**Background**

Our research group places acoustic recorders on the seabed, recovers them, and inspects moorings down to 2,000 m. Divers can't go there, and a hired heavy vehicle needs a larger ship than ours. We need a tethered underwater vehicle (ROV) for inspection, with a manipulator for light work. We and our partner institutes will build 12 a year and maintain them ourselves.

**Goals**

- Push with at least 1,200 N ahead, 900 N sideways and 500 N up or down.
- Look from straight up to straight down, keep a fixed view ahead for the pilot, and find targets beyond the range of sight.
- Hold 10 kg at 0.6 m or more from the arm's first joint, open the gripper to at least 75 mm, and turn the load about the gripper's axis.
- If the vehicle is set down on its arm, the arm gives way undamaged.
- Surface without power, with or without a recorder. Hang level within 2° with the arm stowed.
- The electronics come out with hand tools while the buoyancy stays on.

**Constraints**

- Sea water to 2,000 m; IP68.
- With the arm stowed and a recorder in it: at most 1.6 m long, 0.9 m wide, and 1.6 m high to the top of the latch body. At most 450 kg in air.
- The ship supplies 3,000 V at 400 Hz, 18 kW, through a 16 mm tether with an earth core and one optical fibre.
- The launch frame catches a latch body 170 mm across with a 90 mm nose, into which the tether runs. Allow for a snatch of 3 g.
- The tether may trail level with a pull of 100 to 1,100 N; its bend radius stays above 200 mm.
- The recorder weighs 2.6 kg, is 212 mm long and 110 mm across at most, and has a clamping band 104 mm in diameter.

---

**What 18 kW and 2,000 m allow**

At 2,000 m the sea presses with 1,025 × 9.81 × 2,000 = 20 MPa. The tether's 18 kW, rectified to 320 V DC, is 56 A at most. These two numbers shape most of the vehicle.

I look at hydraulic thrusters first, since the arm may want oil anyway. Six thrusters at 12 N m and 1,800 rpm take 6 × 2.26 = 13.6 kW at their shafts. With an overall efficiency of 0.6 a hydraulic drive would draw 22.6 kW, which the tether hasn't got. So the thrusters are electric: brushless motors straight on the propeller shaft, rated at 7.5 N m.

A dry motor would put 20 MPa on its shaft seal, and the sea would push the 14 mm shaft inward with 3.1 kN. I fill motors, actuators, transformer box and junction box with oil, and two spring-loaded compensators keep it just above sea pressure. The seals then hold back only that small difference.

The electronics stay dry, in one aluminium tube of 200 mm with a bore of 168 at its ends. The hoop stress there is 2 × 20 × 100² / (100² − 84²) = 136 MPa, about half the yield of 6061-T6. The drivers sit on a cold plate whose edges pass heat to the tube through gap pads.

**Thrust in two directions from four propellers**

I reckon on 390 N from each ducted propeller at the motor's peak of 12 N m, still to be tested. Four level thrusters fixed at 45° give 4 × 390 × 0.707 = 1,100 N both ahead and sideways, which misses the 1,200 N ahead. Fixed at 30° to the keel they give 1,350 N ahead but only 780 N sideways. So they must swing, from 30 to 60°.

Each stands on a 20 mm stainless pivot in two acetal bushes, with their centres 58 mm apart. Levers and tie rods join all four to one crank at the stern. The thrust line crosses the pivot, so the actuator works only against friction. The bushes carry 975 and 585 N; at a friction of 0.2 that is 3.1 N m a pivot, and 12.4 N m for four. The 25 mm crank against 45 mm levers brings it down to 7 N m. The self-locking gearmotor gives 20, and the same unit tilts the cameras.

Two vertical thrusters lean 10° and give 2 × 390 × cos 10° = 770 N. The skid floor is open beneath them, but I estimate that a sixth of the jet still meets the skid's lower chord, which leaves 640 N. Four verticals would also control pitch. Eight thrusters at their 8 A peak would take 64 A, though, so I keep two, and the pitch stays open. Even six at peak, with about 5 A each for converter and pump, ask 58 A of the 56. The pilot can't have full thrust on all six and full pump power together.

**An arm that folds across the bow**

Stretched ahead with a recorder in its jaw, the arm would make the vehicle 1.8 m long. I give it an upright elbow axis, so that the forearm lies across the bow, and the length comes to about 1.37 m.

The links measure 80, 230 and 225 mm, and the hand 144, which is 679 mm of reach. At the shoulder, 10 kg at 0.60 m is 59 N m, and I allow 33 more for the arm itself. The 20 N m tilt actuator would hold just 3.4 kg there. A hydraulic cylinder with a 20 mm bore and a 10 mm rod pulls with 236 mm² × 14 MPa = 3.3 kN. On its 50 mm crank that gives 160 N m with the arm level and 111 at the worst end of travel, where gravity's share has fallen to 80. Slew, shoulder and elbow use the same cylinder and the same triangle of pins. The ends of the stroke are the stops.

When the vehicle lands on its hand, a 160 bar relief lets the shoulder cylinder yield at 5.0 kN. With the arm folded, that is 1,160 N at the recorder, and 645 N m on the slew joint. A 40 mm kingpin takes it with 103 MPa. Dowels carry the forces of these three cylinders past the screws wherever a plate is bolted on.

An orbital motor turns the wrist with 25 N m. It has no brake. The rotary seals' friction holds 10 kg at 100 mm off the axis, and a more awkward load creeps round. The wrist spindle is also the jaw's cylinder, so no hose has to turn with the hand. Its pull gives 3,300 / 2 × 35 / 48 = 1,200 N at each pad, less friction. The fingers open to 87 mm at their tips and 64 at the inner ends of the pads. The recorder wears a clamp with a tang, whose neck keys between the pads.

**Staying up, staying level, being lifted**

There are three layers: buoyancy on top, an open frame with the heavy boxes below it, and the skid. The floats are syntactic foam for full depth, with more blocks in the skid, in the bow and under the deck. Six lead weights on the stern rail balance the arm; any of them can move along the rail's holes.

The lift runs through a tongue and a beam on the deck into two plates, which also saddle the electronics tube and hold the vertical thrusters. A 3 g snatch on 389 kg is 11.5 kN. The 20 mm lift pin takes it in double shear at 18 MPa. That pin and the latch body's trunnions cross, so the vehicle hangs free in pitch and roll. The tether's strength members are potted in a cone that narrows toward the ship, so a pull wedges it. A 500 mm bend stiffener stands on the nose.

**Making twelve a year**

No piece repays a mould at this volume. Floats, deck and skid are routed or sawn. The skid is polyethylene, which weighs almost nothing in water. Rails, beams and arm links are 6061-T6, sawn or milled and mostly anodised. Shafts are turned from 316, and flat levers are laser-cut from it. The propellers are printed in nylon powder, since their twisted blades would take long to mill. Motors, pump, valves, cameras, lamps, scanning sonar, connectors and seals are bought. Zinc anodes protect the frame, the tube and the insulated links of the arm.

The bow thrusters' cables hang in wide loops that swing with the motors. Ten arm hoses run in two layers over the skid ties, and four of them loop on round the elbow to the wrist.

**Order of assembly and service**

The skid is built with pump, valves, foam and arm. The frame is built from rails and beams, then takes transformer, lift plates, thrusters, posts and deck. The electronics tube slides in from the bow, and the floats go on after it. Four M12 bolts join skid and frame. To service the electronics I set the level thrusters to 45° and the tilting cameras level, or they would stand in the way. Then I take off the pilot's camera, unplug and unscrew the tube and draw it out forward; no float moves. Oil goes in at fill nipples until it runs clear at the bleed screws.

**Check against the brief**

Five changes named below aren't made yet: the model still has the 7.5 N m motors, the low-light camera on the tilt bracket, the short lift link and its thin tongue, and the control board has no power limit.

- Thrust at peak torque: 1,350 N ahead or, swung the other way, sideways, and about 640 vertically; to be tested. Two of the four level thrusters always run in reverse, against their own motors, as do both verticals when they push up, and I've yet to work out that loss. At the motors' continuous 7.5 N m it falls to about five eighths, which misses all three targets. Before release, all six motors must give way to ones that hold 12 N m continuously, so that the untested 1,350 N leaves 150 in hand for the loss in reverse; the cooling of their drivers and the room for their longer housings have to be worked out, and their extra weight costs more foam.
- Views: met upward, ahead and, by sonar, beyond sight; missed straight down. The tilt covers 90° up and down, but past about 75° down the cameras see the vehicle's own bow. Before release, the low-light camera must move from the tilt bracket to a fixed mount that looks straight down, clear of skid and arm, which costs its view ahead; its place and its light have still to be worked out.
- Arm: met, with 10 kg at 669 mm (600 asked), the middle of the pads, an opening of 87 mm (75 asked) at the fingertips and a turning wrist. Giving way on the deck is calculated for the stowed arm only; other poses need the same sum, and all are to be tested.
- Surfacing: with the present motors I estimate 383.4 l × 1.025 − 389.3 kg = 3.7 kg of lift, and about 2.5 with the recorder. That is less than 1% of the mass, and the tether's weight and the foam's shrinkage at depth must still come off it. Trim should be 0.5°, or 1.2° with the recorder. Both are to be tested in a tank, once the new motors and their foam are in.
- Electronics access: met while the drives work. If they fail, undoing the crank's tie pins and the camera bracket's set screw must free them first; tool access there is to be tried.
- Depth and IP68: to be pressure tested, after a stress sum for the tube's pierced end caps.
- Size: met as drawn, at about 1.37 × 0.80 × 1.38 m of 1.6 × 0.9 × 1.6; the longer link will add height.
- Mass: met as drawn. The nominal figure is 350 kg; my fuller estimate with oil and cables is 389, or 392 of the allowed 450 with the recorder. New motors, foam and link come on top.
- Supply: missed with everything at peak, at 58 A of 56 before losses; the control board must get a power limit before release.
- Latch body: met, at 170 mm with a 90 mm nose.
- Snatch: met at the lift pin, which bends at about 90 MPa; 316 yields at 205. A side lead of 10° puts 170 in the tongue, and about 235 with a link 220 mm longer, so it must be made thicker; the whole lift path is to be proof loaded.
- Tether bend: 240 mm estimated in the stiffener, to be tested; missed below the cone. There the tether bends to about 90 mm when the latch body swings 30° to the side, and to 135 at best between the link's window and the sleeve, where it shifts 38 mm sideways in 105. Before release, the link must grow longer, with room for bends of more than 200 mm from the cone down to the transformer box. The height limit leaves 220 mm for that; the new length has still to be worked out, and so has the tongue, which a longer link bends harder.

Two weak spots remain. Ten kilograms at full reach pitch the vehicle by about 18°, which two verticals abreast can't correct. I must ask the group whether they can work so; if not, two more verticals must share the power. And without the skid and its foam the vehicle is some 15 kg heavy, so it must not dive without its skid.

design.py (build123d, millimetres) builds the pieces and their assembly, and ends with product, the parts list, where each made piece names the folder of its shop programs. Its other words: bodies: what moves as one, the first standing still; joins: how the copies of a body hold; joints: a tree, each at 0 in the pose drawn; stops: copies that meet at the end of a range; loops: pins that close a linkage; cables: drawn only; order: each copy with the way it comes from, and how far; show: about six seconds of the product at work; yearly: how many are made in a year; spec: the ratings, loads, sizes and flows of such a product; drives: what moves each axis; tools: tool points with their payload; balances: it walks, flies, swims or balances. Part 1 of 6:

FILE: design.py
import math
from functools import cache

from build123d import *

# A 2000 m inspection ROV on a manipulator skid. x to port, y aft, z up.

# Frame
HALF_W, HALF_L = 385, 555
SKID_H, DECK_Z, DECK_T = 225, 660, 20
WALL = 20                                   # rails, posts and skid trusses
INSIDE = HALF_W - WALL
RAIL_H, RAIL_HOLE_Z = 70, 262
RAIL_HOLES = [120] + [168 + 36 * k for k in range(10)]
SKID_BOLT_Y = 456
POST_W = 55
POST_Y = HALF_L - POST_W / 2
POST_HOLES_Z, POST_TOP_Z, POST_TOP_PITCH = (444, 494, 544, 594), 634, 28
POST_EARTH_Z = 325
END_RAIL_Z, END_RAIL_H, END_RAIL_D, END_RAIL_PITCH = 267, 30, 35, 25
TIE_HOLES, TIED_LEAD = (5, 11), (-10, END_RAIL_H / 2 + 5, 5)        # the front rail's holes that take a cable tie, and y, z and radius of the lead on it
SPLICE_HOLE, TIED_SPLICE, SPLICE_ENDS = -8, (-8, END_RAIL_H / 2 + 8, 8), (-12, 95)      # the same for that lead's splice, and its ends from the tie
BEAM_Z, BEAM_T = 250, 25
BEAM_TOP = BEAM_Z + BEAM_T
MID_BEAM_Y, MID_BEAM_W = 120, 60
PIVOT_BEAM_W, PIVOT_BEAM_SCREWS = 70, 36
ANGLE_LEG, ANGLE_T, ANGLE_SCREW = 40, 10, 27
DECK_TOP = DECK_Z + DECK_T
DECK_HALF_L, CORNER_R, DECK_SINK = 560, 22, 7

# Float
FLOAT_H, FLOAT_FRONT, FLOAT_BACK = 235, -565, 575
FLOAT_SEAM, FLOAT_EDGE_R = 90, 16
NOSE_H, STERN_H, STERN_BREAK = 120, 172, 400
NOSE_LINE = [(-535, 124), (-490, 130), (-440, 137), (-395, 143), (-365, 151), (-347, 171), (-338, 198), (-321, 226), (-285, 235)]
RIDGE_LINE = [(-535, 124), (-512, 136), (-484, 162), (-455, 187), (-425, 207), (-395, 221), (-365, 230), (-330, 234), (-285, 235)]
RIDGE_TOP_X, RIDGE_FOOT_X = 150, 230
WELL_MOUTH, WELL_HALF, WELL_THROAT, WELL_BACK = 165, 120, -480, -215
WELL_RECESS, WELL_RECESS_AT = (40, 25), (-388, 137)
HAND_HOLES_Y, HAND_HOLE = (-290, 313), (45, 136, 82)
FLOAT_BOLTS = [(310, -185), (235, 320)]
CENTRE_FLOAT_BOLTS = [(0, 230), (0, 350)]
FLOAT_BOLT_SEAT = 142
STRIP_T, STRIP_W = 8, 28
STRIP_LOW, STRIP_HIGH, STRIP_STERN = 91, 200, 138
STRIP_LINE = [(FLOAT_FRONT + CORNER_R + 2, STRIP_LOW), (-335, STRIP_LOW), (-297, STRIP_HIGH), (STERN_BREAK - 4, STRIP_HIGH), (535, STRIP_STERN), (FLOAT_BACK - CORNER_R - 2, STRIP_STERN)]
STRIP_SCREWS = [(-500, STRIP_LOW), (-312, 157), (-40, STRIP_HIGH), (175, STRIP_HIGH), (465, 169)]
BOW_STRIP_END, BOW_STRIP_SCREWS = 180, (200, 320)

# Thrusters
DUCT_R, DUCT_BORE_R, DUCT_HALF, DUCT_SCREW_R = 110, 91, 55, 104
DUCT_INSERT = (6, 10)                       # hole and length
PROP_R, BLADES, PROP_PITCH, HUB_R = 89, 7, 170, 26
MOTOR_R, MOTOR_FACE, MOTOR_BACK, MOTOR_SCREW_R = 50, -66, -191, 41
STATOR_R, STATOR_FRONT, STATOR_L, ROTOR_R = 43, -94, 56, 25     # 7.5 N m is 34 kPa in the air gap, cooled by oil and sea
FRONT_BEARING_Z, REAR_BEARING_Z, SEAL_Z = -67, MOTOR_BACK + 8, -45
SPIGOT_RELIEF = 0.3                         # the housing's spigot ends short of the bearing's face, so the cartridge seats on its flange alone
WINDING, WAVE_SPRING = 8, 1.2               # the end windings' length, and the fitted height of the spring behind the rear bearing
SEAL_TRACK, PROP_SEAT = 14, 13              # each a step under the last, so that no bearing passes over the lip's track and no lip over the pin hole
AIR_WAY, MOTOR_BLEED, SEAL_BLEED = (20, 44.2), (0, MOTOR_R - 0.6, -125), (28, 0, SEAL_Z - 3)      # the air way's cutter and reach, and the seats of the bleed screws
DRIVE_PIN_Z, PROP_NUT_Z, MOTOR_PLUG_Z = -28, 12, -165
SPIDER_T, CARTRIDGE_T = 5, 6
CLAMP_Z, CLAMP_W, CLAMP_FOOT, CLAMP_SCREWS, PINCH_Y = -85, 30, 117, 20, 71
THRUSTER_Z, VECTOR_ANGLE = 400, 45
PIVOT_X, PIVOT_FRONT_Y, PIVOT_AFT_Y = 200, -366, 402
PIVOT_D, PIVOT_BUSH, BUSH_L, BUSH_FLANGE = 20, 26, 10, 2
PIVOT_SEAT, PIVOT_POST_TOP, PIVOT_POST_FLANGE, PIVOT_POST_SCREW_R = 36, 318, 8, 27
PIVOT_FOOT, PIVOT_HEAD_R, PIVOT_SCREWS, PIVOT_FLATS = 70, 29, 42, 15
LEVER_R, LEVER_T, LEVER_Z, TIE_T = 45, 10, 238, 6
CRANK_R, CRANK_ARMS, CRANK_SWING = 25, (60, -90), 27            # swings the thrusters by 15 degrees each way
MOTOR_OIL_ANGLE, PIVOT_PLAY = 135, 0.4
VERTICAL_X, VERTICAL_Z, VERTICAL_LEAN = 215, 585, 10
SHAFT_HOLE_X, SHAFT_HOLE_D = 208, 196

# Lift structure, pod and boxes
LIFT_PLATE_T, LIFT_PLATE_HALF = 20, 150
LIFT_PLATE_WINDOWS = [(-101, 324, 420, 58), (0, 296, 400, 64), (101, 324, 420, 58)]     # x, from, to and width
LIFT_PLATE_Y = CLAMP_FOOT + LIFT_PLATE_T / 2
LIFT_FOOT_X, LIFT_HEAD_X, LIFT_BEAM = 110, 22, (80, 290, 30)
LIFT_DOWEL_X, SADDLE_D, LINER_BORE = 60, 206, 202
LINER_FLANGE, LINER_SCREW_R = 3, 110
LIFT_Y, LIFT_PIN_Z, LIFT_LEAN, LINK_L, LINK_W, LINK_D = 35, 985, 24, 260, 50, 48
TONGUE_T, TONGUE_W, TONGUE_R, LIFT_PIN_D = 25, 64, 32, 20
TONGUE_FOOT, TONGUE_SCREWS = (76, 22), (54, 36)
BULLET_R, BULLET_H, BULLET_POCKET, BULLET_SWING = 85, 135, 52, 30                       # above its underside
TRUNNION_Z, TRUNNION_L, KEEPER_Y, LINK_WINDOW = 25, 72, 60, (100, 200)
TETHER_D, TETHER_BORE, SOCKET_D, SOCKET_L = 16, 19, (46, 32), 70
STIFFENER_D, STIFFENER_L, STIFFENER_FLANGE, STIFFENER_SCREW_R, BULLET_NOSE_R = (60, 20), 500, 6, 37.5, 45
TETHER_HOLE, TETHER_WELL, LEAD_HOLE_D = (-61, -85), (-31, -70, 96, 110), 40
SLEEVE_AT, SLEEVE_LEAN, SLEEVE_R, CLIP_REACH = (-43, 82), 20, 14, 33
BULLET_BOND, LINK_BOND = (-24, -66, 0), (-SLEEVE_R, 16, 125)
POD_Z, POD_R, POD_BORE_R, POD_L = 520, 100, 84, 460
POD_CAP_T, POD_SPIGOT, POD_SCREW_R, POD_FLANGE_R, POD_MOUNT_R, POD_PLUG_R = 20, 26, 92, 122, 112, 62
POD_FRONT = -CLAMP_FOOT - LIFT_PLATE_T
TRAY_T, TRAY_W, TRAY_FRONT, TRAY_L = 12, 160, 42, 400
TRAY_ANGLE, TRAY_SCREWS, TRAY_FOOT_SCREW = (60, 40, 75, 5), 44, 60
TRAY_PIN, TRAY_SOCKET = (6, 12), (6.5, 12, 5)                   # diameter and depth in the tray; diameter, depth and lead-in in the rear cap
DRIVERS_Y = [70 + 58 * k for k in range(6)]
DRIVER, DRIVER_SCREWS = (140, 54, 22), 130
BUS_BAR, BUS_PITCH, BUS_POST, POWER_LUG = (12, 3), 22, 4, (20, 1.5)
BOARD, BOARD_Y, BOARD_HOLES, BOARD_LIFT = (110, 100), 130, (100, 90), 8
BOARD_PLUGS = {"supply": (-38, -34), "link": (-8, -34), "bus": (22, -34), "sensors": (42, -14), "valves": (-44, 12), "tilt": (-30, 33), "vectoring": (0, 33), "switched": (32, 33),
               "pump": (48, 33), "levels": (41, -34)}
MODULE_SCREWS, MODULE_FLANGE, CONVERTER_Y, MUX_Y, MONITOR_Y = 100, 3.5, 240, 335, 387
BOX, BOX_WALL, BOX_FLOOR, BOX_LID_T = (340, 224, 115), 20, 15, 12
BOX_FEET, CORE_SCREWS = (130, 102), (136, 0)
BOX_LID_SCREWS = [(x, y) for x in (-160, 0, 160) for y in (-102, 102)] + [(-160, 0), (160, 0)]
BOX_TETHER, BOX_OIL, BOX_FILL, BOX_BLEED = (-122, -70), (-122, 70), (122, 20), (-110, 40)
LID_EARTH_SCREWS, LID_BOND, CORE_EARTH = [(-128, -20), (-128, 20)], (-160, 50), (-100, 73, 60)
BOX_BONDS = [(-1, 50, 75), (-1, -60, 40), (1, -60, 40)]         # end wall, y and z
BOX_PLUGS, BOX_POWER = [(120, -74), (120, 70), (-124, 0)], (124, -30)       # fibre, pump and its control line
OUTLET_UNITS = {"Outlet fuses": (-45, 60, 22), "Outlet contactor": (50, 60, 32)}        # under the lid: x, length and height
OUTLET_Y, OUTLET_W, OUTLET_SCREWS, OUTLET_FLANGE = 76, 26, 72, 4.5
GASKET_T, LUG_SHEET = 1, 0.8
JUNCTION, JUNCTION_AT, JUNCTION_LID, JUNCTION_FLOOR = (32, 214, 155), (340, -28, 505), (6, 132), 5
JUNCTION_SCREWS = [(y, z) for y in (-100, -33, 33, 100) for z in (7, 125)] + [(-100, 66), (100, 66)]
JUNCTION_BLEED_Z = 114                      # under the roof
JUNCTION_HANGERS, JUNCTION_PLUGS_Z, JUNCTION_PLUGS_Y, JUNCTION_OIL_Y = 150, (36, 96), (-78, -22, 20), 60
COMPENSATOR_X, COMPENSATOR_Z, COMPENSATOR_SCREWS, LEVEL_SOCKET = 52, 345, 104, (0, 27, 150)
MANIFOLD, MANIFOLD_X, MANIFOLD_SCREWS, MANIFOLD_PITCH = (40, 76, 25), 85, 26, 22

# Trim: foam forward and lead aft balance the arm
BALLAST, BALLAST_SCREWS = (72, 40, 64), 2 * END_RAIL_PITCH
BALLAST_X = [END_RAIL_PITCH * (3 * k - 3.5) for k in range(6)]
BOW_FLOAT_W, BOW_FLOAT_Y, BOW_FLOAT_Z = 224, (-139, 31, 213), (-47, 70, 115)        # from the top of the front beam
BOW_WINGS, BOW_FORE_WINGS, BOW_WINGS_Z, FOAM_CORNER_R = (720, 165, 44), (700, -134, -48), -35, 11      # span, chord and thickness; span, from and to
LEVER_ROOM = (32, 62)
DECK_FLOAT, DECK_FLOAT_HOLES = (156, 260, 135), (-30, 90)
DECK_FLOATS = [Location((206, -270, DECK_Z)), Location((-234, 220, DECK_Z), (0, 0, 90))]
FOREDECK_FLOAT, FOREDECK_FLOAT_H = [(-124, -140), (-284, -140), (-284, -250), (-124, -380)], 85
FOREDECK_FLOAT_BOLTS = [(-230, -185), (-170, -290)]
FOAM_BOLTS, FOAM_BOLT_SINK = 150, 10

# Cameras, lamps and sonar
TILT_Y, TILT_Z, TILT_FACE_X, TILT_POSE = -360, 755, 126, 57
TILT_SEATS = [(-72, 60, 70, 1), (22, 15, 76, -1), (88, 45, 40, 1)]      # x, offset, diameter, side of the pinch screw
TILT_PLATE_T, TILT_HUB_X, TILT_RING = 24, 114, 8
TILT_MOUNT, TILT_MOUNT_SCREWS = (60, 76, 115, 10), (34, 44)
ACTUATOR_R, ACTUATOR_L, ACTUATOR_SCREW_R, GEAR_SCREW_R = 38, 150, 27, 24
OUTPUT_FLAT, OUTPUT_END, OUTPUT_FLATS = 27, 27 + LEVER_T, 11
ACTUATOR_OIL_R, ACTUATOR_BLEED_R = 24, 26
HEAD_WAY_R, HEAD_NOTCH, HEAD_BLEED = 22, (6, 2), (0, 35, -6.5)  # the oil way to the seal, width and depth of its notch, and the seat of its bleed screw
LAMP_R, LAMP_REACH, LAMP_FACE, LAMP_BACK, LAMP_SHEET, LAMP_STRAP = 38, 55, 55, -30, 3, 24
TOP_LAMP_AT = (268, -475)
SONAR_AT, SONAR_R, SONAR_SCREW_R = (-250, -485), 55, 66
TRANSDUCER_AT, TRANSDUCER_R, TRANSDUCER_H, TRANSDUCER_SCREW_R = (-220, 470), 20, 325, 36
PILOT_CAMERA_X, PILOT_CAMERA_Z, PILOT_CAMERA_R = -25, 378, 28
TRANSPONDER_SOCKETS = [(-34, y, 50) for y in (-13, 13)]
COMPASS_AT, COMPASS_R, COMPASS_H, COMPASS_SCREWS = (320, 410), 58, 24, 76
BEACON_AT, BEACON_SLOPE, BEACON_SCREWS = (340, -420, 140), 7.5, 36

# Skid
FLOOR_T, FLOOR_SCREWS = 25, [160 * k for k in (-3, -2, -1, 1, 2, 3)]
JET_GAP = (205, 200)                        # the floor is open from this x outward, and this long
FLOOR_INSERT, DECK_INSERT = (8, 14, 24, 3), (6, 10, 16, 2)      # thread, barrel, flange and its thickness
BARREL_NUT, BARREL_NUT_IN = (12, 20), 21
BULKHEAD_Y, BULKHEAD_T, BULKHEAD_SCREWS_Z = 120, 25, (57, 180)
SKID_TIE, SKID_TIE_Z, SKID_TIE_SCREWS = (70, 20), 210, 46
LINK_SCREWS_Y, LINK_SCREW_Z, LINK_T = (385, 430, 503), 208, 12
SKID_FLOATS = {"Port skid float": ((206, 294, 195), [(248, -303)]), "Arm bay float": ((232, 102, 195), [(27, -207)]),       # size, and where the copies stand
               "Mid skid float": ((390, 210, 172), [(0, 0)]), "Stern skid float": ((350, 260, 172), [(-176, 265), (176, 265)])}
SKID_FLOAT_SEAT, SKID_FLOAT_HEEL, MID_FLOAT_HUMP = 90, (22, 172), (220, 166, 72)
ARM_BAY_ROOF, ARM_BAY_CORNER, ARM_BAY_TAIL = (192, 100), (120, 58), (271, 34)
YOKE_BAY_FLOAT = [(-102, -192), (-362, -192), (-362, -420), (-280, -420), (-280, -280, FOAM_CORNER_R), (-102, -260)]
YOKE_BAY_H, YOKE_BAY_SEAT, YOKE_BAY_BOLTS = 58, 30, [(-170, -230), (-315, -370)]
PUMP_AT, PUMP_SCREWS, PUMP_PORTS = (115, 473), (220, 130), (68, 92)
VALVES_AT, VALVE_SCREWS, VALVE_SOCKET = (-238, 515), (220, 0), (60, -38, 55)

# Arm
SLEW_AT, ARM_Z = (-205, -372), 115
SHOULDER, UPPER_ARM, FOREARM, GRIP = 80, 230, 225, 250
ELBOW_POSE, WRIST_POSE, WRIST_Z = 93, 30, 128
SLEW_RANGE, SHOULDER_RANGE, ELBOW_RANGE = (-26, 64), (-60, 30), (-90, 0)
CRANK, ANCHOR, ANCHOR_OFF, LUG_T, LUG_R = 50, 240, 45, 10, 11   # all three cylinders work on this triangle
BORE, ROD_D, BARREL_R, BARREL_FLOOR, BARREL_END = 20, 10, 16, 22.8, 131.6
PISTON_L, ROD_L, CLEVIS_L, PORTS_Z = 18, 104, 60, (25.5, 109.5)     # at either stop the piston's seal stays 2 clear of the port
PISTON_TAPER, ROD_SPIGOT, ROD_SEAL, ROD_TAIL = 2.5, 5, 2.8, 16.5    # shoulder, O-ring and end of the rod lie this deep in the piston
FORK_W, EYE_BUSH = 20, 12                   # lugs, forearm plates and jaw cheeks are faced on both sides, to 0.05
# Pressed on the deck until its relief opens, the folded arm bears 1160 N at the instrument: 550 N m across elbow and shoulder, and 645 N m on the kingpin
ARM_W, YOKE_W = 40, 70
ARM_PIN, ARM_BUSH, ELBOW_FLANGE = 16, 18, 1                     # 26 MPa in the elbow's bushes
SHOULDER_PIN, SHOULDER_BUSH, SHOULDER_FLANGE = 20, 23, 1.5      # 90 MPa at the edges of the shoulder's bushes
ARM_LOW, ARM_HIGH, ARM_PLATE_T = 60, 160, 10
KINGPIN, KING_BUSH = 40, 44                                     # 103 MPa in the pin, and 27 at the edges of its bushes
KING_FLANGE, KING_SCREW_R, KING_BOSS, KING_NECK_R = (35, 10), 29, (36, 19), 25      # radius and height of flange and boss; 5 kN in a screw
YOKE_LOW, YOKE_BODY, YOKE_TAIL, YOKE_HIGH, YOKE_BACK = 60, 68, 86, 120, 46
BASE_T, BASE_SCREWS = 12, [(-59, -22), (-59, 70), (110, 0), (110, 90), (300, 85)]
SLEW_ANCHOR_SCREWS, SLEW_ANCHOR_DOWEL = (38, 78), 58
ELBOW_ANCHOR_SCREWS, ELBOW_ANCHOR_DOWELS, ELBOW_SKEW = [(0, -76), (0, -110)], [(0, -58), (0, -128)], 6
SLEW_LEVER_SCREWS, SLEW_LEVER_DOWELS = [(-26, 26), (-26, -26)], [(-10, 36), (-10, -36)]
SLEW_LEVER_BACK, SLEW_LEVER_GAP = [(-22, 28, 28), (-22, -24, 28)], 54
BLOCK, BLOCK_SIDES = 90, (-40, 105)
BLOCK_SCREWS = [(FOREARM - 25, -30), (FOREARM - 65, 85), (FOREARM - 25, 85)]
BLOCK_DOWELS = [(FOREARM - 65, -30), (FOREARM - 45, 85)]
BLOCK_SCREW_ROW = [(FOREARM - 45, 16 * k - 28) for k in range(7)]
WRIST_D, WRIST_SEAT, UNION_BORE, UNION_SEAL = 40, 46, 40.2, (32.5, 3.2)     # the seal's groove: root and width
WRIST_VENT = (10, 31)                       # width, and from the axis to the centre of its end
WRIST_MOTOR_L, WRIST_MOTOR_SCREWS, WRIST_MOTOR_PORTS = 106, [(-30, -24), (30, 24)], (-80, -50)
UNION_RINGS, UNION_GROOVES, UNION_SIDE, UNION_DROP = (-62, -38, -15), (-56, -23), 10, 48
UNION_WAYS, UNION_RELIEF, JAW_RELIEF = (-53, -24), (1.5, 14), (0.4, 3.6, 6)     # reliefs keep the seals off the ports on their way in: depth and slope; depth, floor and width
JAW_PIVOT, JAW_PIVOT_Z, JAW_PIN_Z, JAW_TIP_Z = 32, 86, 76, 144
JAW_SHUT, JAW_OPEN = -3.7, 20               # the piston's travel from where it grips the instrument
FINGER_W, FINGER_BUSH, CHEEK_T, CHEEK_SCREWS, FLANGE_TOP = 20, 10, 10, 56, 14
PAD_L, PAD_VEE, NECK_PLAY = 20, (14, 4), 0.3        # the vee's width and depth
TIP_SLOPE = 30                              # of the fingertips and of the tang's shoulder, which they clear as they swing open
TOOL_R, TOOL_HALF, TOOL_CLAMP_H, TANG_T, TANG_HALF = 52, 110, 36, 12, 13
TANG_SCREWS = [(TANG_HALF, -TOOL_R - 18, z) for z in (-9, 9)]

# Each link of the arm is insulated from the next, and has a zinc anode of its own in a bare thread, as the pod has
BASE_ANODE, YOKE_ANODE, UPPER_ANODE = (20, 80, FLOOR_T + BASE_T), (11, 80, (YOKE_TAIL + YOKE_HIGH) / 2), (-ARM_W / 2, -80, 0)
BLOCK_ANODE, POD_ANODE = (FOREARM - 25, BLOCK_SIDES[1], 110), (55, -30, -POD_CAP_T)

GEAR_KEY, WRIST_KEY = (4, 7.8), (5.06, 10.3)    # width, and depth from the axis, of keyways to DIN 6885; the wrist's is a sliding fit, 5 D10
DOWEL_SLOT = (9, 8)     # length and width
SLIT = 4            # of all clamps
LEVER_DRAW = 1      # a shaft ends this far inside its lever, so that the screw clamps plate of any rolled thickness
END_PLAY = 0.1      # of the arm's joints, between the flanges of their bushes
BUSH_PLAY = 0.16    # in the bore of an acetal bush, before it is pressed in
CLIP_PLAY = 0.3     # between an E-clip and the fork that it retains a pin in
LEAD_IN = 0.5       # chamfer at the mouth of a reamed hole
GLUE = 0.02         # gap all round a bonded seat
TIGHT = 0.02        # a dowel's hole is reamed this much under its size
PITCH = {3: 0.5, 4: 0.7, 5: 0.8, 6: 1, 8: 1.25, 10: 1.5, 12: 1.75, 16: 2, 20: 2.5}
CLEAR = {3: 3.4, 4: 4.5, 5: 5.5, 6: 6.6, 8: 9, 10: 11, 12: 13.5, 16: 17.5}
X, Y, Z = Vector(1, 0, 0), Vector(0, 1, 0), Vector(0, 0, 1)
ON = (Align.CENTER, Align.CENTER, Align.MIN)
UNDER = (Align.CENTER, Align.CENTER, Align.MAX)
BOTH = (-1, 1)

hole_table = []     # every drilled, reamed and tapped hole, in the order of modelling


def facing(point, normal):
    """A place at point whose z points along normal."""
    return Location(Plane(Vector(point), z_dir=Vector(normal)))


def way_of(place, local=Z):
    """Where a direction of that place points."""
    return (place * Pos(local)).position - place.position


def polar(radius, angle):
    return radius * math.cos(math.radians(angle)), radius * math.sin(math.radians(angle))


def circle_of(radius, count, start=0):
    return [polar(radius, start + 360 * k / count) for k in range(count)]


def sink(d, depth, normal, points):
    with Locations(*[facing(p, normal) for p in points]):
        Cylinder(d / 2, depth, align=UNDER, mode=Mode.SUBTRACT)


def lead_in(d, size, normal, points):
    with Locations(*[facing(p, normal) for p in points]):
        Cone(d / 2, d / 2 + size, size, align=UNDER, mode=Mode.SUBTRACT)


def drill(d, depth, normal, points, kind="drill", mouth=LEAD_IN):
    """Holes into the face that looks along normal; kind: drill, ream (with a lead-in at its mouth) or flat (a flat bottom)."""
    mouth = mouth if kind == "ream" else 0
    sink(d, depth, normal, points)
    if mouth:
        lead_in(d, mouth, normal, points)
    hole_table.extend(dict(at=Vector(p), normal=Vector(normal), d=d, depth=depth, kind=kind, mouth=mouth) for p in points)


def tap(size, depth, normal, points, through=0, pitch=None):
    """Tapped holes; the core hole runs on for 2.5 pitches, or to the depth through."""
    pitch = pitch or PITCH[size]
    core, deep = round(size - pitch + 0.001, 1), through or depth + math.ceil(2.5 * pitch)
    sink(size, depth, normal, points)
    if deep > depth:
        sink(core, deep, normal, points)
    hole_table.extend(dict(at=Vector(p), normal=Vector(normal), d=core, depth=deep, kind="tap", size=size, pitch=pitch, thread=depth) for p in points)


def half_section(points):
    """The section of a turned piece from (radius, z), or (radius, z, chamfer)."""
    corners = []
    for before, here, after in zip(points[-1:] + points, points, points[1:] + points[:1]):
        at = Vector(here[:2])
        corners += [at + (Vector(other[:2]) - at).normalized() * here[2] for other in (before, after)] if len(here) > 2 else [at]
    with BuildSketch(Plane.XZ) as section:
        Polygon(*corners, align=None)
    return section.sketch


def ring_groove(inner, outer, z, width):
    """A turned groove between two radii, centred on z."""
    revolve(half_section([(inner, z - width / 2), (outer, z - width / 2), (outer, z + width / 2), (inner, z + width / 2)]), Axis.Z, mode=Mode.SUBTRACT)


def seal_groove(bore_r, z, cord):
    """The groove of an O-ring that seals outward against a bore, squeezed by 20%."""
    ring_groove(bore_r - 0.8 * cord, bore_r + 0.5, z, 1.3 * cord)


def outline(points, plane=Plane.XY):
    """A polygon from (u, v), or (u, v, corner radius)."""
    with BuildSketch(plane) as sketch:
        Polygon(*[p[:2] for p in points], align=None)
        for p in points:
            if len(p) > 2:
                fillet(sketch.vertices().sort_by_distance((p[0], p[1], 0))[0], p[2])
    return sketch.sketch


def belt(circles, plane=Plane.XY):
    """The outline that a belt takes round circles (u, v, radius), given counter-clockwise."""
    touch = []
    for (u, v, r), (u2, v2, r2) in zip(circles, circles[1:] + circles[:1]):
        way = math.degrees(math.atan2(v2 - v, u2 - u) - math.acos((r - r2) / math.hypot(u2 - u, v2 - v)))
        touch += [Vector(u, v) + Vector(polar(r, way)), Vector(u2, v2) + Vector(polar(r2, way))]
    with BuildSketch(plane) as sketch:
        Polygon(*touch, align=None)
        for u, v, r in circles:
            with Locations((u, v)):
                Circle(r)
    return sketch.sketch


def keyway(width, radius, depth, mouth, normal):
    """A blind keyway toward +x in a bore on the z axis; the end mill leaves its back round, beyond the key."""
    with BuildSketch(Plane((0, 0, mouth), x_dir=X, z_dir=-normal)) as slot:
        SlotCenterPoint((radius / 2, 0), (radius, 0), width)
    extrude(slot.sketch, depth, mode=Mode.SUBTRACT)


def dowel_holes(thick, normal, points):
    """A reamed hole for the first dowel, and for the second a slot that points at it and so takes up any error in their distance"""
    (first, second), (length, d) = map(Vector, points), DOWEL_SLOT
    drill(d, thick, normal, [first], "ream")
    with BuildSketch(Plane(second, x_dir=first - second, z_dir=normal)) as slot:
        SlotOverall(length, d)
    extrude(slot.sketch, -thick, mode=Mode.SUBTRACT)
    hole_table.append(dict(at=second, normal=Vector(normal), d=d, depth=thick, kind="slot", size=length, toward=first))


def pair(pitch):
    return -pitch / 2, pitch / 2


def earth_thread(normal, points):
    """Left bare, for the screw of an earth lug."""
    tap(4, 6.5, normal, points)


def bleed(normal, seat, sunk, through=0):
    """A spot face, so far under the surface, and the thread of a bleed screw."""
    drill(11, sunk, normal, [Vector(seat) + normal * sunk], "flat")
    tap(5, through or 7, normal, [seat], through=through)


def insert_seats(insert, thick, normal, points):
    """For flanged inserts, which go in from the side that looks along normal."""
    _, barrel, flange, flange_t = insert
    drill(barrel, thick, normal, points)
    drill(flange + 0.4, flange_t, normal, points, "flat")


def barrel_nut_holes(points, normal, thick):
    """Screw holes at (y, z) in both end edges of a skid plate, each crossed by the seat of its nut."""
    for s in BOTH:
        drill(BARREL_NUT[0] + 0.2, thick, normal, [Vector(s * (INSIDE - BARREL_NUT_IN), y, z) + normal * thick / 2 for y, z in points])
        drill(CLEAR[8], BARREL_NUT_IN + 11, s * X, [(s * INSIDE, y, z) for y, z in points])


# ---------------------------------------------------------------- float

def nose_section(x, share):
    """The float's nose seen from the side at x; share is how much of the ridge beside the camera well stands there."""
    line = [(y + share * (ridge_y - y), z + share * (ridge_z - z)) for (y, z), (ridge_y, ridge_z) in zip(NOSE_LINE, RIDGE_LINE)]
    slope = (Vector(line[0]) - Vector(FLOAT_FRONT, NOSE_H)).normalized()
    with BuildSketch(Plane.YZ.offset(x)) as section:
        with BuildLine():
            Polyline(line[-1], (line[-1][0], 0), (FLOAT_FRONT, 0), (FLOAT_FRONT, NOSE_H), line[0])
            add(Edge.make_spline([Vector(p) for p in line], [slope * 34, X * 38], parameters=list(range(len(line))), scale=False))
        make_face()
    return section.sketch


def hull_section(x, front):
    return outline([(front, 0), (FLOAT_BACK, 0), (FLOAT_BACK, STERN_H), (STERN_BREAK, FLOAT_H, 150), (front, FLOAT_H)], Plane.YZ.offset(x))


def well_outline(front, half, back):
    """The camera well in plan."""
    side = [(WELL_MOUTH + (WELL_MOUTH - half) * 0.2, front - (WELL_THROAT - front) * 0.2), (half, WELL_THROAT, 60), (half, back, 20)]
    return outline(side + [(-p[0], *p[1:]) for p in side[::-1]])


@cache
def float_skin():
    """The outer shape of the port module."""
    with BuildPart() as skin:
        extrude(nose_section(FLOAT_SEAM, 1), RIDGE_TOP_X - FLOAT_SEAM, dir=X)
        loft([nose_section(RIDGE_TOP_X + (RIDGE_FOOT_X - RIDGE_TOP_X) * k / 8, (1 + math.cos(math.pi * k / 8)) / 2) for k in range(9)])
        extrude(nose_section(RIDGE_FOOT_X, 0), HALF_W - RIDGE_FOOT_X, dir=X)
        extrude(hull_section(FLOAT_SEAM, NOSE_LINE[-1][0]), HALF_W - FLOAT_SEAM, dir=X)
        extrude(well_outline(FLOAT_FRONT, WELL_HALF, WELL_BACK), FLOAT_H + 10, dir=Z, mode=Mode.SUBTRACT)
        uprights = [e for e in skin.edges().filter_by(Axis.Z) if e.center().X > WELL_HALF and abs(e.center().Y) > HALF_L]
        fillet(uprights, CORNER_R)
        walls = [f for f in skin.faces() if abs(f.normal_at().Z) < 0.001 and f.center().X > FLOAT_SEAM + 1]
        fillet([e for f in walls for e in f.edges() if e.bounding_box().min.Z > NOSE_H - 1], FLOAT_EDGE_R)
    return skin.part


def hand_holes_plan(side):
    depth, length, _ = HAND_HOLE
    with BuildSketch() as hand_holes:
        with Locations(*[(side * HALF_W, y) for y in HAND_HOLES_Y]):
            RectangleRounded(2 * depth, length, 12)
    return hand_holes.sketch


def float_bolts(points):
    drill(13, FLOAT_BOLT_SEAT, -Z, [(x, y, 0) for x, y in points])
    sink(40, FLOAT_H - FLOAT_BOLT_SEAT + 5, Z, [(x, y, FLOAT_H + 5) for x, y in points])


BEACON_SEAT = Location(BEACON_AT, (BEACON_SLOPE, 0, 0))


def side_float(side):
    with BuildPart() as module:
        add(float_skin() if side > 0 else mirror(float_skin(), Plane.YZ, mode=Mode.PRIVATE))
        extrude(hand_holes_plan(side), HAND_HOLE[2], mode=Mode.SUBTRACT)
        sink(SHAFT_HOLE_D, FLOAT_H, -Z, [(side * SHAFT_HOLE_X, 0, 0)])
        float_bolts([(side * x, y) for x, y in FLOAT_BOLTS])
        drill(4.5, 36, side * X, [(side * HALF_W, y, z) for y, z in STRIP_SCREWS])
        for way, y in ((-1, FLOAT_FRONT), (1, FLOAT_BACK)):
            drill(4.5, 36, way * Y, [(side * x, y, STRIP_LOW if way < 0 else STRIP_STERN) for x in BOW_STRIP_SCREWS])
        if side > 0:
            drill(4.5, 17, way_of(BEACON_SEAT), [(BEACON_SEAT * Pos(-4, y, 0)).position for y in pair(BEACON_SCREWS)])
            with BuildSketch():     # room for the tilt unit
                with Locations((210, TILT_Y)):
                    RectangleRounded(230, 2 * ACTUATOR_R + 10, 12)
            extrude(amount=TILT_Z - DECK_TOP + ACTUATOR_R + 4, mode=Mode.SUBTRACT)
        else:
            sink(2 * SONAR_R + 4, FLOAT_H, -Z, [(*SONAR_AT, 0)])
            (d, depth), mouth = WELL_RECESS, Vector(-WELL_HALF, *WELL_RECESS_AT)
            drill(d, depth, X, [mouth])
            with Locations(facing(mouth - X * depth, -X)):      # the drill's point
                Cone(d / 2, 0, 0.3 * d, align=ON, mode=Mode.SUBTRACT)
            sink(2 * TRANSDUCER_R + 4, FLOAT_H, -Z, [(*TRANSDUCER_AT, 0)])
    return module.part


def make_port_float():
    return side_float(1)


def make_starboard_float():
    return side_float(-1)


def make_centre_float():
    half = FLOAT_SEAM - 0.5
    with BuildPart() as module:
        extrude(hull_section(-half, WELL_BACK), 2 * half, dir=X)
        fillet([e for e in module.edges().filter_by(Axis.X) if e.center().Z > 1 and not -100 < e.center().Y < FLOAT_BACK - 1], FLOAT_EDGE_R)
        with BuildSketch():
            RectangleRounded(LIFT_BEAM[0] + 16, LIFT_BEAM[1] + 16, 12)
        extrude(amount=LIFT_BEAM[2] + 18, mode=Mode.SUBTRACT)
        with BuildSketch():
            with Locations((0, LIFT_Y)):
                RectangleRounded(LIFT_BEAM[0] + 16, TONGUE_W + 16, 12)
        extrude(amount=LIFT_BEAM[2] + TONGUE_FOOT[1] + 12, mode=Mode.SUBTRACT)
        with BuildSketch():
            with Locations((0, LIFT_Y)):
                RectangleRounded(TONGUE_T + 16, TONGUE_W + 16, 12)
            with Locations(TETHER_WELL[:2]):
                RectangleRounded(*TETHER_WELL[2:], 13)
        extrude(amount=FLOAT_H, mode=Mode.SUBTRACT)
        float_bolts(CENTRE_FLOAT_BOLTS)
    return module.part


def make_side_strip():
    with BuildPart() as strip:
        with BuildSketch():
            with BuildLine():
                FilletPolyline(*STRIP_LINE, radius=36)
            trace(line_width=STRIP_W)
        extrude(amount=STRIP_T)
        drill(7, STRIP_T, Z, [(y, z, STRIP_T) for y, z in STRIP_SCREWS])
    return strip.part


def make_corner_strip():
    """Runs along the bow or the stern and round the corner; its origin is that corner of the float."""
    reach = HALF_W - BOW_STRIP_END
    with BuildPart() as strip:
        extrude(outline([(-reach, 0), (-reach, -STRIP_T), (STRIP_T, -STRIP_T, CORNER_R + STRIP_T), (STRIP_T, CORNER_R + 1), (0, CORNER_R + 1), (0, 0, CORNER_R)]), STRIP_W / 2, both=True)
        drill(7, STRIP_T, -Y, [(x - HALF_W, -STRIP_T, 0) for x in BOW_STRIP_SCREWS])
    return strip.part


# ---------------------------------------------------------------- frame

def make_side_rail():
    with BuildPart() as rail:
        Box(WALL, 2 * HALF_L, RAIL_H, align=(Align.MIN, Align.CENTER, Align.MIN))
        with Locations(*[(WALL, s * POST_Y, 0) for s in BOTH]):       # half laps for the posts
            Box(WALL, POST_W + 0.2, RAIL_H, align=ON, mode=Mode.SUBTRACT)
        z = RAIL_HOLE_Z - SKID_H
        drill(12, WALL, X, [(WALL, s * y, z) for y in RAIL_HOLES if y not in (SKID_BOLT_Y, MID_BEAM_Y) for s in BOTH])
        drill(10.5, WALL, X, [(WALL, s * MID_BEAM_Y, z) for s in BOTH])      # close, so that the pod's saddles lie in line
        drill(CLEAR[12], WALL, X, [(WALL, s * SKID_BOLT_Y, z) for s in BOTH])
        drill(CLEAR[10], WALL / 2, X, [(WALL / 2, s * POST_Y, END_RAIL_Z - SKID_H) for s in BOTH])
    return rail.part


def make_post():
    with BuildPart() as post:
        Box(WALL, POST_W, DECK_Z - SKID_H, align=(Align.MIN, Align.CENTER, Align.MIN))
        Box(WALL, POST_W, RAIL_H, align=ON, mode=Mode.SUBTRACT)
        drill(CLEAR[10], WALL / 2, X, [(WALL, 0, END_RAIL_Z - SKID_H)])
        drill(CLEAR[8], WALL, X, [(WALL, 0, z - SKID_H) for z in POST_HOLES_Z] + [(WALL, y, POST_TOP_Z - SKID_H) for y in pair(POST_TOP_PITCH)])
        earth_thread(-X, [(0, 0, POST_EARTH_Z - SKID_H)])
    return post.part


def make_end_rail():
    with BuildPart() as rail:
        Box(2 * INSIDE, END_RAIL_D, END_RAIL_H)
        holes = [END_RAIL_PITCH * (k + 0.5) for k in range(-13, 13)]
        drill(CLEAR[8], END_RAIL_D, -Y, [(x, -END_RAIL_D / 2, 0) for x in holes])
        drill(8.2, END_RAIL_H, Z, [(PILOT_CAMERA_X, 0, END_RAIL_H / 2)])
        for s in BOTH:
            tap(10, 24, s * X, [(s * INSIDE, 0, 0)])
    return rail.part


def cross_beam(width, screws):
    Box(2 * INSIDE, width, BEAM_T, align=ON)
    for s in BOTH:
        tap(10, 24, s * X, [(s * INSIDE, y, RAIL_HOLE_Z - BEAM_Z) for y in screws])


def make_mid_beam():
    with BuildPart() as beam:
        cross_beam(MID_BEAM_W, [0])
        drill(CLEAR[12], BEAM_T, Z, [(s * LIFT_FOOT_X, LIFT_PLATE_Y - MID_BEAM_Y, BEAM_T) for s in BOTH])
        drill(8, BEAM_T, -Z, [(LIFT_DOWEL_X, LIFT_PLATE_Y - MID_BEAM_Y, 0)], "ream")
        drill(CLEAR[8], BEAM_T, Z, [(s * BOX_FEET[0], BOX_FEET[1] - MID_BEAM_Y, BEAM_T) for s in BOTH])
    return beam.part


PIVOT_POST_SCREWS = circle_of(PIVOT_POST_SCREW_R, 4, 45)


def pivot_beam(with_actuator):
    with BuildPart() as beam:
        cross_beam(PIVOT_BEAM_W, pair(PIVOT_BEAM_SCREWS))
        sink(PIVOT_SEAT, BEAM_T, Z, [(s * PIVOT_X, 0, BEAM_T) for s in BOTH])
        tap(6, 14, Z, [(s * PIVOT_X + x, y, BEAM_T) for s in BOTH for x, y in PIVOT_POST_SCREWS])
        if with_actuator:
            sink(34.2, BEAM_T, Z, [(0, 0, BEAM_T)])
            screws = [(x, y, 0) for x, y in circle_of(ACTUATOR_SCREW_R, 4, 45)]
            drill(CLEAR[6], BEAM_T, -Z, screws)
            drill(11, 9, -Z, screws, "flat")
            tap(6, 12, Z, [(MANIFOLD_X + x, y, BEAM_T) for x, y in MANIFOLD_FEET])
        else:
            tap(8, BEAM_T, Z, [(x, 0, BEAM_T) for x in pair(FOAM_BOLTS)], through=BEAM_T)
    return beam.part


def make_front_beam():
    return pivot_beam(False)


def make_aft_beam():
    return pivot_beam(True)


def make_post_angle():
    """Its heel lies in the corner between post and deck; z runs down the post."""
    with BuildPart() as angle:
        extrude(outline([(0, 0), (ANGLE_LEG, 0), (ANGLE_LEG, ANGLE_T), (ANGLE_T, ANGLE_T), (ANGLE_T, ANGLE_LEG), (0, ANGLE_LEG)], Plane.XZ), POST_W / 2, both=True)
        tap(8, ANGLE_T, -X, [(0, y, DECK_Z - POST_TOP_Z) for y in pair(POST_TOP_PITCH)], through=ANGLE_T)
        tap(8, ANGLE_T, -Z, [(ANGLE_SCREW, y, 0) for y in pair(POST_TOP_PITCH)], through=ANGLE_T)
    return angle.part


DECK_POST_SCREWS = [(sx * (INSIDE - ANGLE_SCREW), sy * POST_Y + y) for sx in BOTH for sy in BOTH for y in pair(POST_TOP_PITCH)]
DECK_JUNCTION_SCREWS = [(JUNCTION_AT[0] + JUNCTION[0] / 2, JUNCTION_AT[1] + y) for y in pair(JUNCTION_HANGERS)]
DECK_COMPASS_SCREWS = [(COMPASS_AT[0], COMPASS_AT[1] + y) for y in pair(COMPASS_SCREWS)]
DECK_LIFT_BOLTS = [(sx * LIFT_HEAD_X, sy * LIFT_PLATE_Y) for sx in BOTH for sy in BOTH]
DECK_FLOAT_BOLTS = [(s * x, y) for s in BOTH for x, y in FLOAT_BOLTS] + CENTRE_FLOAT_BOLTS
DECK_TILT_SCREWS = [(TILT_FACE_X - TILT_MOUNT[3] + TILT_MOUNT_SCREWS[0], TILT_Y + y) for y in pair(TILT_MOUNT_SCREWS[1])]
DECK_SONAR_SCREWS = [(SONAR_AT[0] + x, SONAR_AT[1] + y) for x, y in circle_of(SONAR_SCREW_R, 3, 90)]
TRANSDUCER_SCREWS = circle_of(TRANSDUCER_SCREW_R, 3, 90)
DECK_TRANSDUCER_SCREWS = [(TRANSDUCER_AT[0] + x, TRANSDUCER_AT[1] + y) for x, y in TRANSDUCER_SCREWS]
DECK_FOAM_BOLTS = [tuple((at * Pos(0, y, 0)).position)[:2] for at in DECK_FLOATS for y in DECK_FLOAT_HOLES]
TILT_LEAD_HOLE = (302, TILT_Y - 10)


def make_deck():
    with BuildPart() as deck:
        with BuildSketch() as plan:
            RectangleRounded(2 * HALF_W, 2 * DECK_HALF_L, CORNER_R - 6)
            add(well_outline(FLOAT_FRONT, WELL_HALF, WELL_BACK), mode=Mode.SUBTRACT)
            with Locations(*[(s * SHAFT_HOLE_X, 0) for s in BOTH]):
                Circle(SHAFT_HOLE_D / 2, mode=Mode.SUBTRACT)
            with Locations(SONAR_AT):
                Circle(SONAR_R + 0.5, mode=Mode.SUBTRACT)
            with Locations(TRANSDUCER_AT):
                Circle(TRANSDUCER_R + 0.5, mode=Mode.SUBTRACT)
            with Locations(TETHER_HOLE, TILT_LEAD_HOLE):
                Circle(LEAD_HOLE_D / 2, mode=Mode.SUBTRACT)
        extrude(amount=DECK_T)
        top = lambda points: [(x, y, DECK_T) for x, y in points]
        sunk = top(DECK_POST_SCREWS + DECK_JUNCTION_SCREWS + DECK_COMPASS_SCREWS + [TOP_LAMP_AT])
        drill(CLEAR[8], DECK_T, Z, sunk + top(DECK_TILT_SCREWS + DECK_FOAM_BOLTS + FOREDECK_FLOAT_BOLTS))
        drill(18, DECK_SINK, Z, sunk, "flat")
        drill(18, FOAM_BOLT_SINK, Z, top(DECK_FOAM_BOLTS + FOREDECK_FLOAT_BOLTS), "flat")
        drill(20.2, DECK_T, Z, top(DECK_LIFT_BOLTS))      # for steel spacers, so that the lift bolts don't clamp polyethylene
        drill(CLEAR[10], DECK_T, Z, top(DECK_FLOAT_BOLTS))
        insert_seats(DECK_INSERT, DECK_T, Z, top(DECK_SONAR_SCREWS + DECK_TRANSDUCER_SCREWS))
    return deck.part


VERTICAL_AT = Location((VERTICAL_X, 0, VERTICAL_Z), (0, -VERTICAL_LEAN, 0))
WING_SCREWS = [(VERTICAL_AT * Pos(x, 0, CLAMP_Z)).position for x in pair(CLAMP_SCREWS)]
POD_MOUNT = [(x, POD_Z + z) for x, z in circle_of(POD_MOUNT_R, 4, 45)]
LINER_SCREWS = circle_of(LINER_SCREW_R, 3, 90)
COMPENSATOR_MOUNT = [(s * COMPENSATOR_X, COMPENSATOR_Z + z) for s in BOTH for z in pair(COMPENSATOR_SCREWS)]


def make_lift_plate():
    """Carries the lift from the mid beams to the deck, saddles the pod, and holds a vertical thruster on its wing."""
    half, wing, mid = LIFT_PLATE_HALF, WING_SCREWS[1].X + 24, WING_SCREWS[0].Z
    with BuildPart() as plate:
        extrude(outline([(-half, BEAM_TOP), (half, BEAM_TOP), (half, mid - 70, 20), (wing, mid - 26, 14), (wing, mid + 28, 14), (half, mid + 70, 20), (half, DECK_Z), (-half, DECK_Z)], Plane.XZ), LIFT_PLATE_T / 2, both=True)
        with BuildSketch(Plane.XZ):
            for x, low, high, width in LIFT_PLATE_WINDOWS:
                with Locations((x, (low + high) / 2)):
                    RectangleRounded(width, high - low, 14)
        extrude(amount=LIFT_PLATE_T / 2, both=True, mode=Mode.SUBTRACT)
        face = -LIFT_PLATE_T / 2
        sink(SADDLE_D, LIFT_PLATE_T, -Y, [(0, face, POD_Z)])
        drill(CLEAR[8], LIFT_PLATE_T, -Y, [(p.X, face, p.Z) for p in WING_SCREWS])
        tap(8, LIFT_PLATE_T, -Y, [(x, face, z) for x, z in POD_MOUNT + COMPENSATOR_MOUNT], through=LIFT_PLATE_T)
        tap(4, 9, Y, [(x, -face, POD_Z + z) for x, z in LINER_SCREWS])
        tap(12, 28, -Z, [(s * LIFT_FOOT_X, 0, BEAM_TOP) for s in BOTH])
        tap(12, 28, Z, [(s * LIFT_HEAD_X, 0, DECK_Z) for s in BOTH])
        drill(8 - TIGHT, 12, -Z, [(-LIFT_DOWEL_X, 0, BEAM_TOP)], "ream")
    return plate.part


def make_saddle_liner():
    """Screwed to a lift plate by its flange on z = 0; the pod slides through it with 1 of play all round."""
    inner, outer, rim = LINER_BORE / 2, SADDLE_D / 2 - 0.1, LINER_SCREW_R + 6
    with BuildPart() as liner:
        revolve(half_section([(inner, -LIFT_PLATE_T + 1, 1), (outer, -LIFT_PLATE_T + 1, 0.5), (outer, 0), (rim, 0), (rim, LINER_FLANGE), (inner, LINER_FLANGE, 2)]), Axis.Z)
        drill(CLEAR[4], LINER_FLANGE, Z, [(x, y, LINER_FLANGE) for x, y in LINER_SCREWS])
    return liner.part


TONGUE_HOLES = [(x, y) for x in pair(TONGUE_SCREWS[0]) for y in pair(TONGUE_SCREWS[1])]


def make_lift_beam():
    with BuildPart() as beam:
        Box(*LIFT_BEAM, align=ON)
        drill(CLEAR[12], LIFT_BEAM[2], Z, [(x, y, LIFT_BEAM[2]) for x, y in DECK_LIFT_BOLTS])
        tongue = [(x, LIFT_Y + y, 0) for x, y in TONGUE_HOLES]
        drill(CLEAR[10], LIFT_BEAM[2], -Z, tongue)
        drill(17.5, 11, -Z, tongue, "flat")
    return beam.part

def make_lift_tongue():
    """Origin on the lift pin; the link leans on one of its shoulders. A lead of 10 degrees to the side at 2 g is 740 N m at its foot: 113 MPa in the blade, and 8 kN in a screw."""
    foot = DECK_TOP + LIFT_BEAM[2] - LIFT_PIN_Z
    width, thick = TONGUE_FOOT
    half, peak = TONGUE_W / 2, TONGUE_R / math.cos(math.radians(LIFT_LEAN))
    shoulder = peak - half * math.tan(math.radians(LIFT_LEAN))
    side = [(width / 2, foot), (width / 2, foot + thick), (TONGUE_T / 2, foot + thick, 8.5), (TONGUE_T / 2, foot + 2 * thick)]
    with BuildPart() as tongue:
        extrude(outline([(-half, foot), (half, foot), (half, shoulder), (0, peak, TONGUE_R), (-half, shoulder)], Plane.YZ), TONGUE_T / 2, both=True)
        extrude(outline(side + [(-p[0], *p[1:]) for p in side[::-1]], Plane.XZ), half, both=True)
        drill(LIFT_PIN_D + 0.2, TONGUE_T, -X, [(-TONGUE_T / 2, 0, 0)], "ream")
        tap(10, thick, -Z, [(x, y, foot) for x, y in TONGUE_HOLES], through=thick)
    return tongue.part


SLEEVE = Location((0, *SLEEVE_AT), (-SLEEVE_LEAN, 0, 0))
LINK_HEAD = LINK_L + TRUNNION_Z
STIFFENER_SCREWS = circle_of(STIFFENER_SCREW_R, 6)


def make_lift_link():
    """Its pin and the bullet's trunnions cross, so that the vehicle hangs free in pitch and in roll; its head lies in the bullet."""
    half, face = LINK_W / 2, LINK_D / 2
    with BuildPart() as link:
        extrude(outline([(-face, -face, face - 1), (face, -face, face - 1), (face, LINK_HEAD), (-face, LINK_HEAD)], Plane.YZ), half, both=True)
        with Locations((0, 0, TONGUE_R)):
            Box(TONGUE_T + 0.6, LINK_D + 2, 70, align=UNDER, mode=Mode.SUBTRACT)
        for s in BOTH:      # waisted between fork and head
            extrude(outline([(s * SLEEVE_R, 48, 8.5), (s * SLEEVE_R, LINK_HEAD), (s * 30, LINK_HEAD), (s * 30, 48)], Plane.XZ), face + 1, both=True, mode=Mode.SUBTRACT)
        with BuildSketch(Plane.XZ) as head:
            with Locations((0, LINK_HEAD)):
                Circle(half)
                Rectangle(2 * SLEEVE_R, LINK_W, align=(Align.CENTER, Align.MAX))
            fillet(head.vertices().group_by(Axis.Y)[1], 8.5)
        extrude(amount=face, both=True)
        with BuildSketch(Plane.YZ):     # the tether bends between the head's cheeks
            SlotCenterPoint((0, LINK_HEAD + half), (0, LINK_HEAD - 12), TETHER_BORE)
        extrude(amount=half, both=True, mode=Mode.SUBTRACT)
        with BuildSketch(Plane.XZ.offset(-TETHER_BORE / 2)):      # it comes down the bore and leaves by this window
            SlotCenterPoint((0, sum(LINK_WINDOW) / 2), (0, LINK_WINDOW[1]), TETHER_BORE)
        extrude(amount=face + TETHER_BORE / 2, mode=Mode.SUBTRACT)
        drill(TETHER_BORE - 1, LINK_HEAD + half - LINK_WINDOW[1], Z, [(0, 0, LINK_HEAD + half)])
        drill(LIFT_PIN_D, LINK_W, -X, [(-half, 0, 0)], "ream")
        for s in BOTH:
            drill(LIFT_PIN_D + 0.2, (LINK_D - TETHER_BORE) / 2, s * Y, [(0, s * face, LINK_HEAD)], "ream")
        tap(6, 11, X, [(SLEEVE * Pos(SLEEVE_R, CLIP_REACH, 0)).position])
        earth_thread(-X, [LINK_BOND])
    return link.part


def make_bullet():
    """The latch bullet that the launch frame catches; above its underside. Its socket narrows toward the ship, so the tether's pull wedges the cone in it."""
    (wide, narrow), roof, face = SOCKET_D, BULLET_POCKET + SOCKET_L, LINK_D / 2 + 0.3
    reach = (SLEEVE_R + TRUNNION_Z * math.sin(math.radians(BULLET_SWING))) / math.cos(math.radians(BULLET_SWING))      # the pocket's mouth stops the link
    with BuildPart() as bullet:
        revolve(half_section([(wide / 2, 0), (BULLET_R, 0, 5), (BULLET_R, 45, 3), (BULLET_NOSE_R, 62), (BULLET_NOSE_R, BULLET_H, 1), (TETHER_BORE / 2, BULLET_H, 3), (TETHER_BORE / 2, roof),
                              (narrow / 2, roof), (wide / 2, BULLET_POCKET)]), Axis.Z)
        with BuildSketch():
            Rectangle(2 * reach, 2 * face)
            with GridLocations(2 * reach - 9, 2 * face - 9, 2, 2):      # relieves the corners
                Circle(7)
        extrude(amount=BULLET_POCKET, mode=Mode.SUBTRACT)
        for s in BOTH:
            drill(LIFT_PIN_D, BULLET_R - face, s * Y, [(0, s * BULLET_R, TRUNNION_Z)], "ream", mouth=1)
        tap(6, TRUNNION_Z - LIFT_PIN_D / 2 + 1, -Z, [(0, s * KEEPER_Y, 0) for s in BOTH], through=TRUNNION_Z - LIFT_PIN_D / 2 + 1)
        tap(6, 13, Z, [(x, y, BULLET_H) for x, y in STIFFENER_SCREWS])
        earth_thread(-Z, [BULLET_BOND])
    return bullet.part


def make_trunnion():
    """z = 0 lies on the bullet's rim. A screw through its cross hole keeps it, and an M6 draws it; a snatch of 3 g bends it with 48 MPa."""
    radius = LIFT_PIN_D / 2 - 0.02
    with BuildPart() as trunnion:
        revolve(half_section([(0, -TRUNNION_L), (radius, -TRUNNION_L, 1), (radius, 0, 1), (0, 0)]), Axis.Z)
        tap(6, 10, Z, [(0, 0, 0)])
        drill(CLEAR[6], 2 * radius, X, [(radius, 0, KEEPER_Y - BULLET_R)])
    return trunnion.part


def make_tether_cone():
    """Resin, poured into the upturned bullet round the tether's splayed strength members; three times the vehicle's weight is 8 MPa on its seat."""
    with BuildPart() as cone:
        revolve(half_section([(TETHER_D / 2, 0), (SOCKET_D[0] / 2, 0), (SOCKET_D[1] / 2, SOCKET_L), (TETHER_D / 2, SOCKET_L)]), Axis.Z)
    return cone.part


def make_bend_stiffener():
    """Stands on the bullet's nose. A tether that trails level, 66 degrees off the link, keeps a radius of 240 or more in it at any pull from 100 to 1100 N, and bends its root with up to 185 N m."""
    (root, tip), bore = STIFFENER_D, TETHER_D / 2 + 0.2
    with BuildPart() as stiffener:
        revolve(half_section([(bore, 0), (BULLET_NOSE_R, 0), (BULLET_NOSE_R, STIFFENER_FLANGE, 2), (root / 2, STIFFENER_FLANGE), (tip / 2, STIFFENER_L), (bore, STIFFENER_L)]), Axis.Z)
        sink(CLEAR[6], STIFFENER_FLANGE, -Z, [(x, y, 0) for x, y in STIFFENER_SCREWS])
    return stiffener.part


def make_tether_sleeve():
    with BuildPart() as guard:
        revolve(half_section([(8.2, -110), (11, -110), (SLEEVE_R, -60), (SLEEVE_R, 14, 2), (8.2, 14)]), Axis.Z)
    return guard.part


def make_tether_clip():
    with BuildPart() as clip:
        with BuildSketch():
            Circle(SLEEVE_R + 1)
            with Locations((SLEEVE_R, 0)):
                Rectangle(1, CLIP_REACH + 8, align=(Align.MIN, Align.MIN))
            Circle(SLEEVE_R, mode=Mode.SUBTRACT)
        extrude(amount=8, both=True)
        sink(CLEAR[6], 1, X, [(SLEEVE_R + 1, CLIP_REACH, 0)])
    return clip.part


def make_lead_splice():
    (start, end), radius = SPLICE_ENDS, TIED_SPLICE[2]
    with BuildPart() as splice:
        revolve(half_section([(0, start), (radius, start, 2), (radius, end, 2), (0, end)]), Axis.Z)
    return splice.part
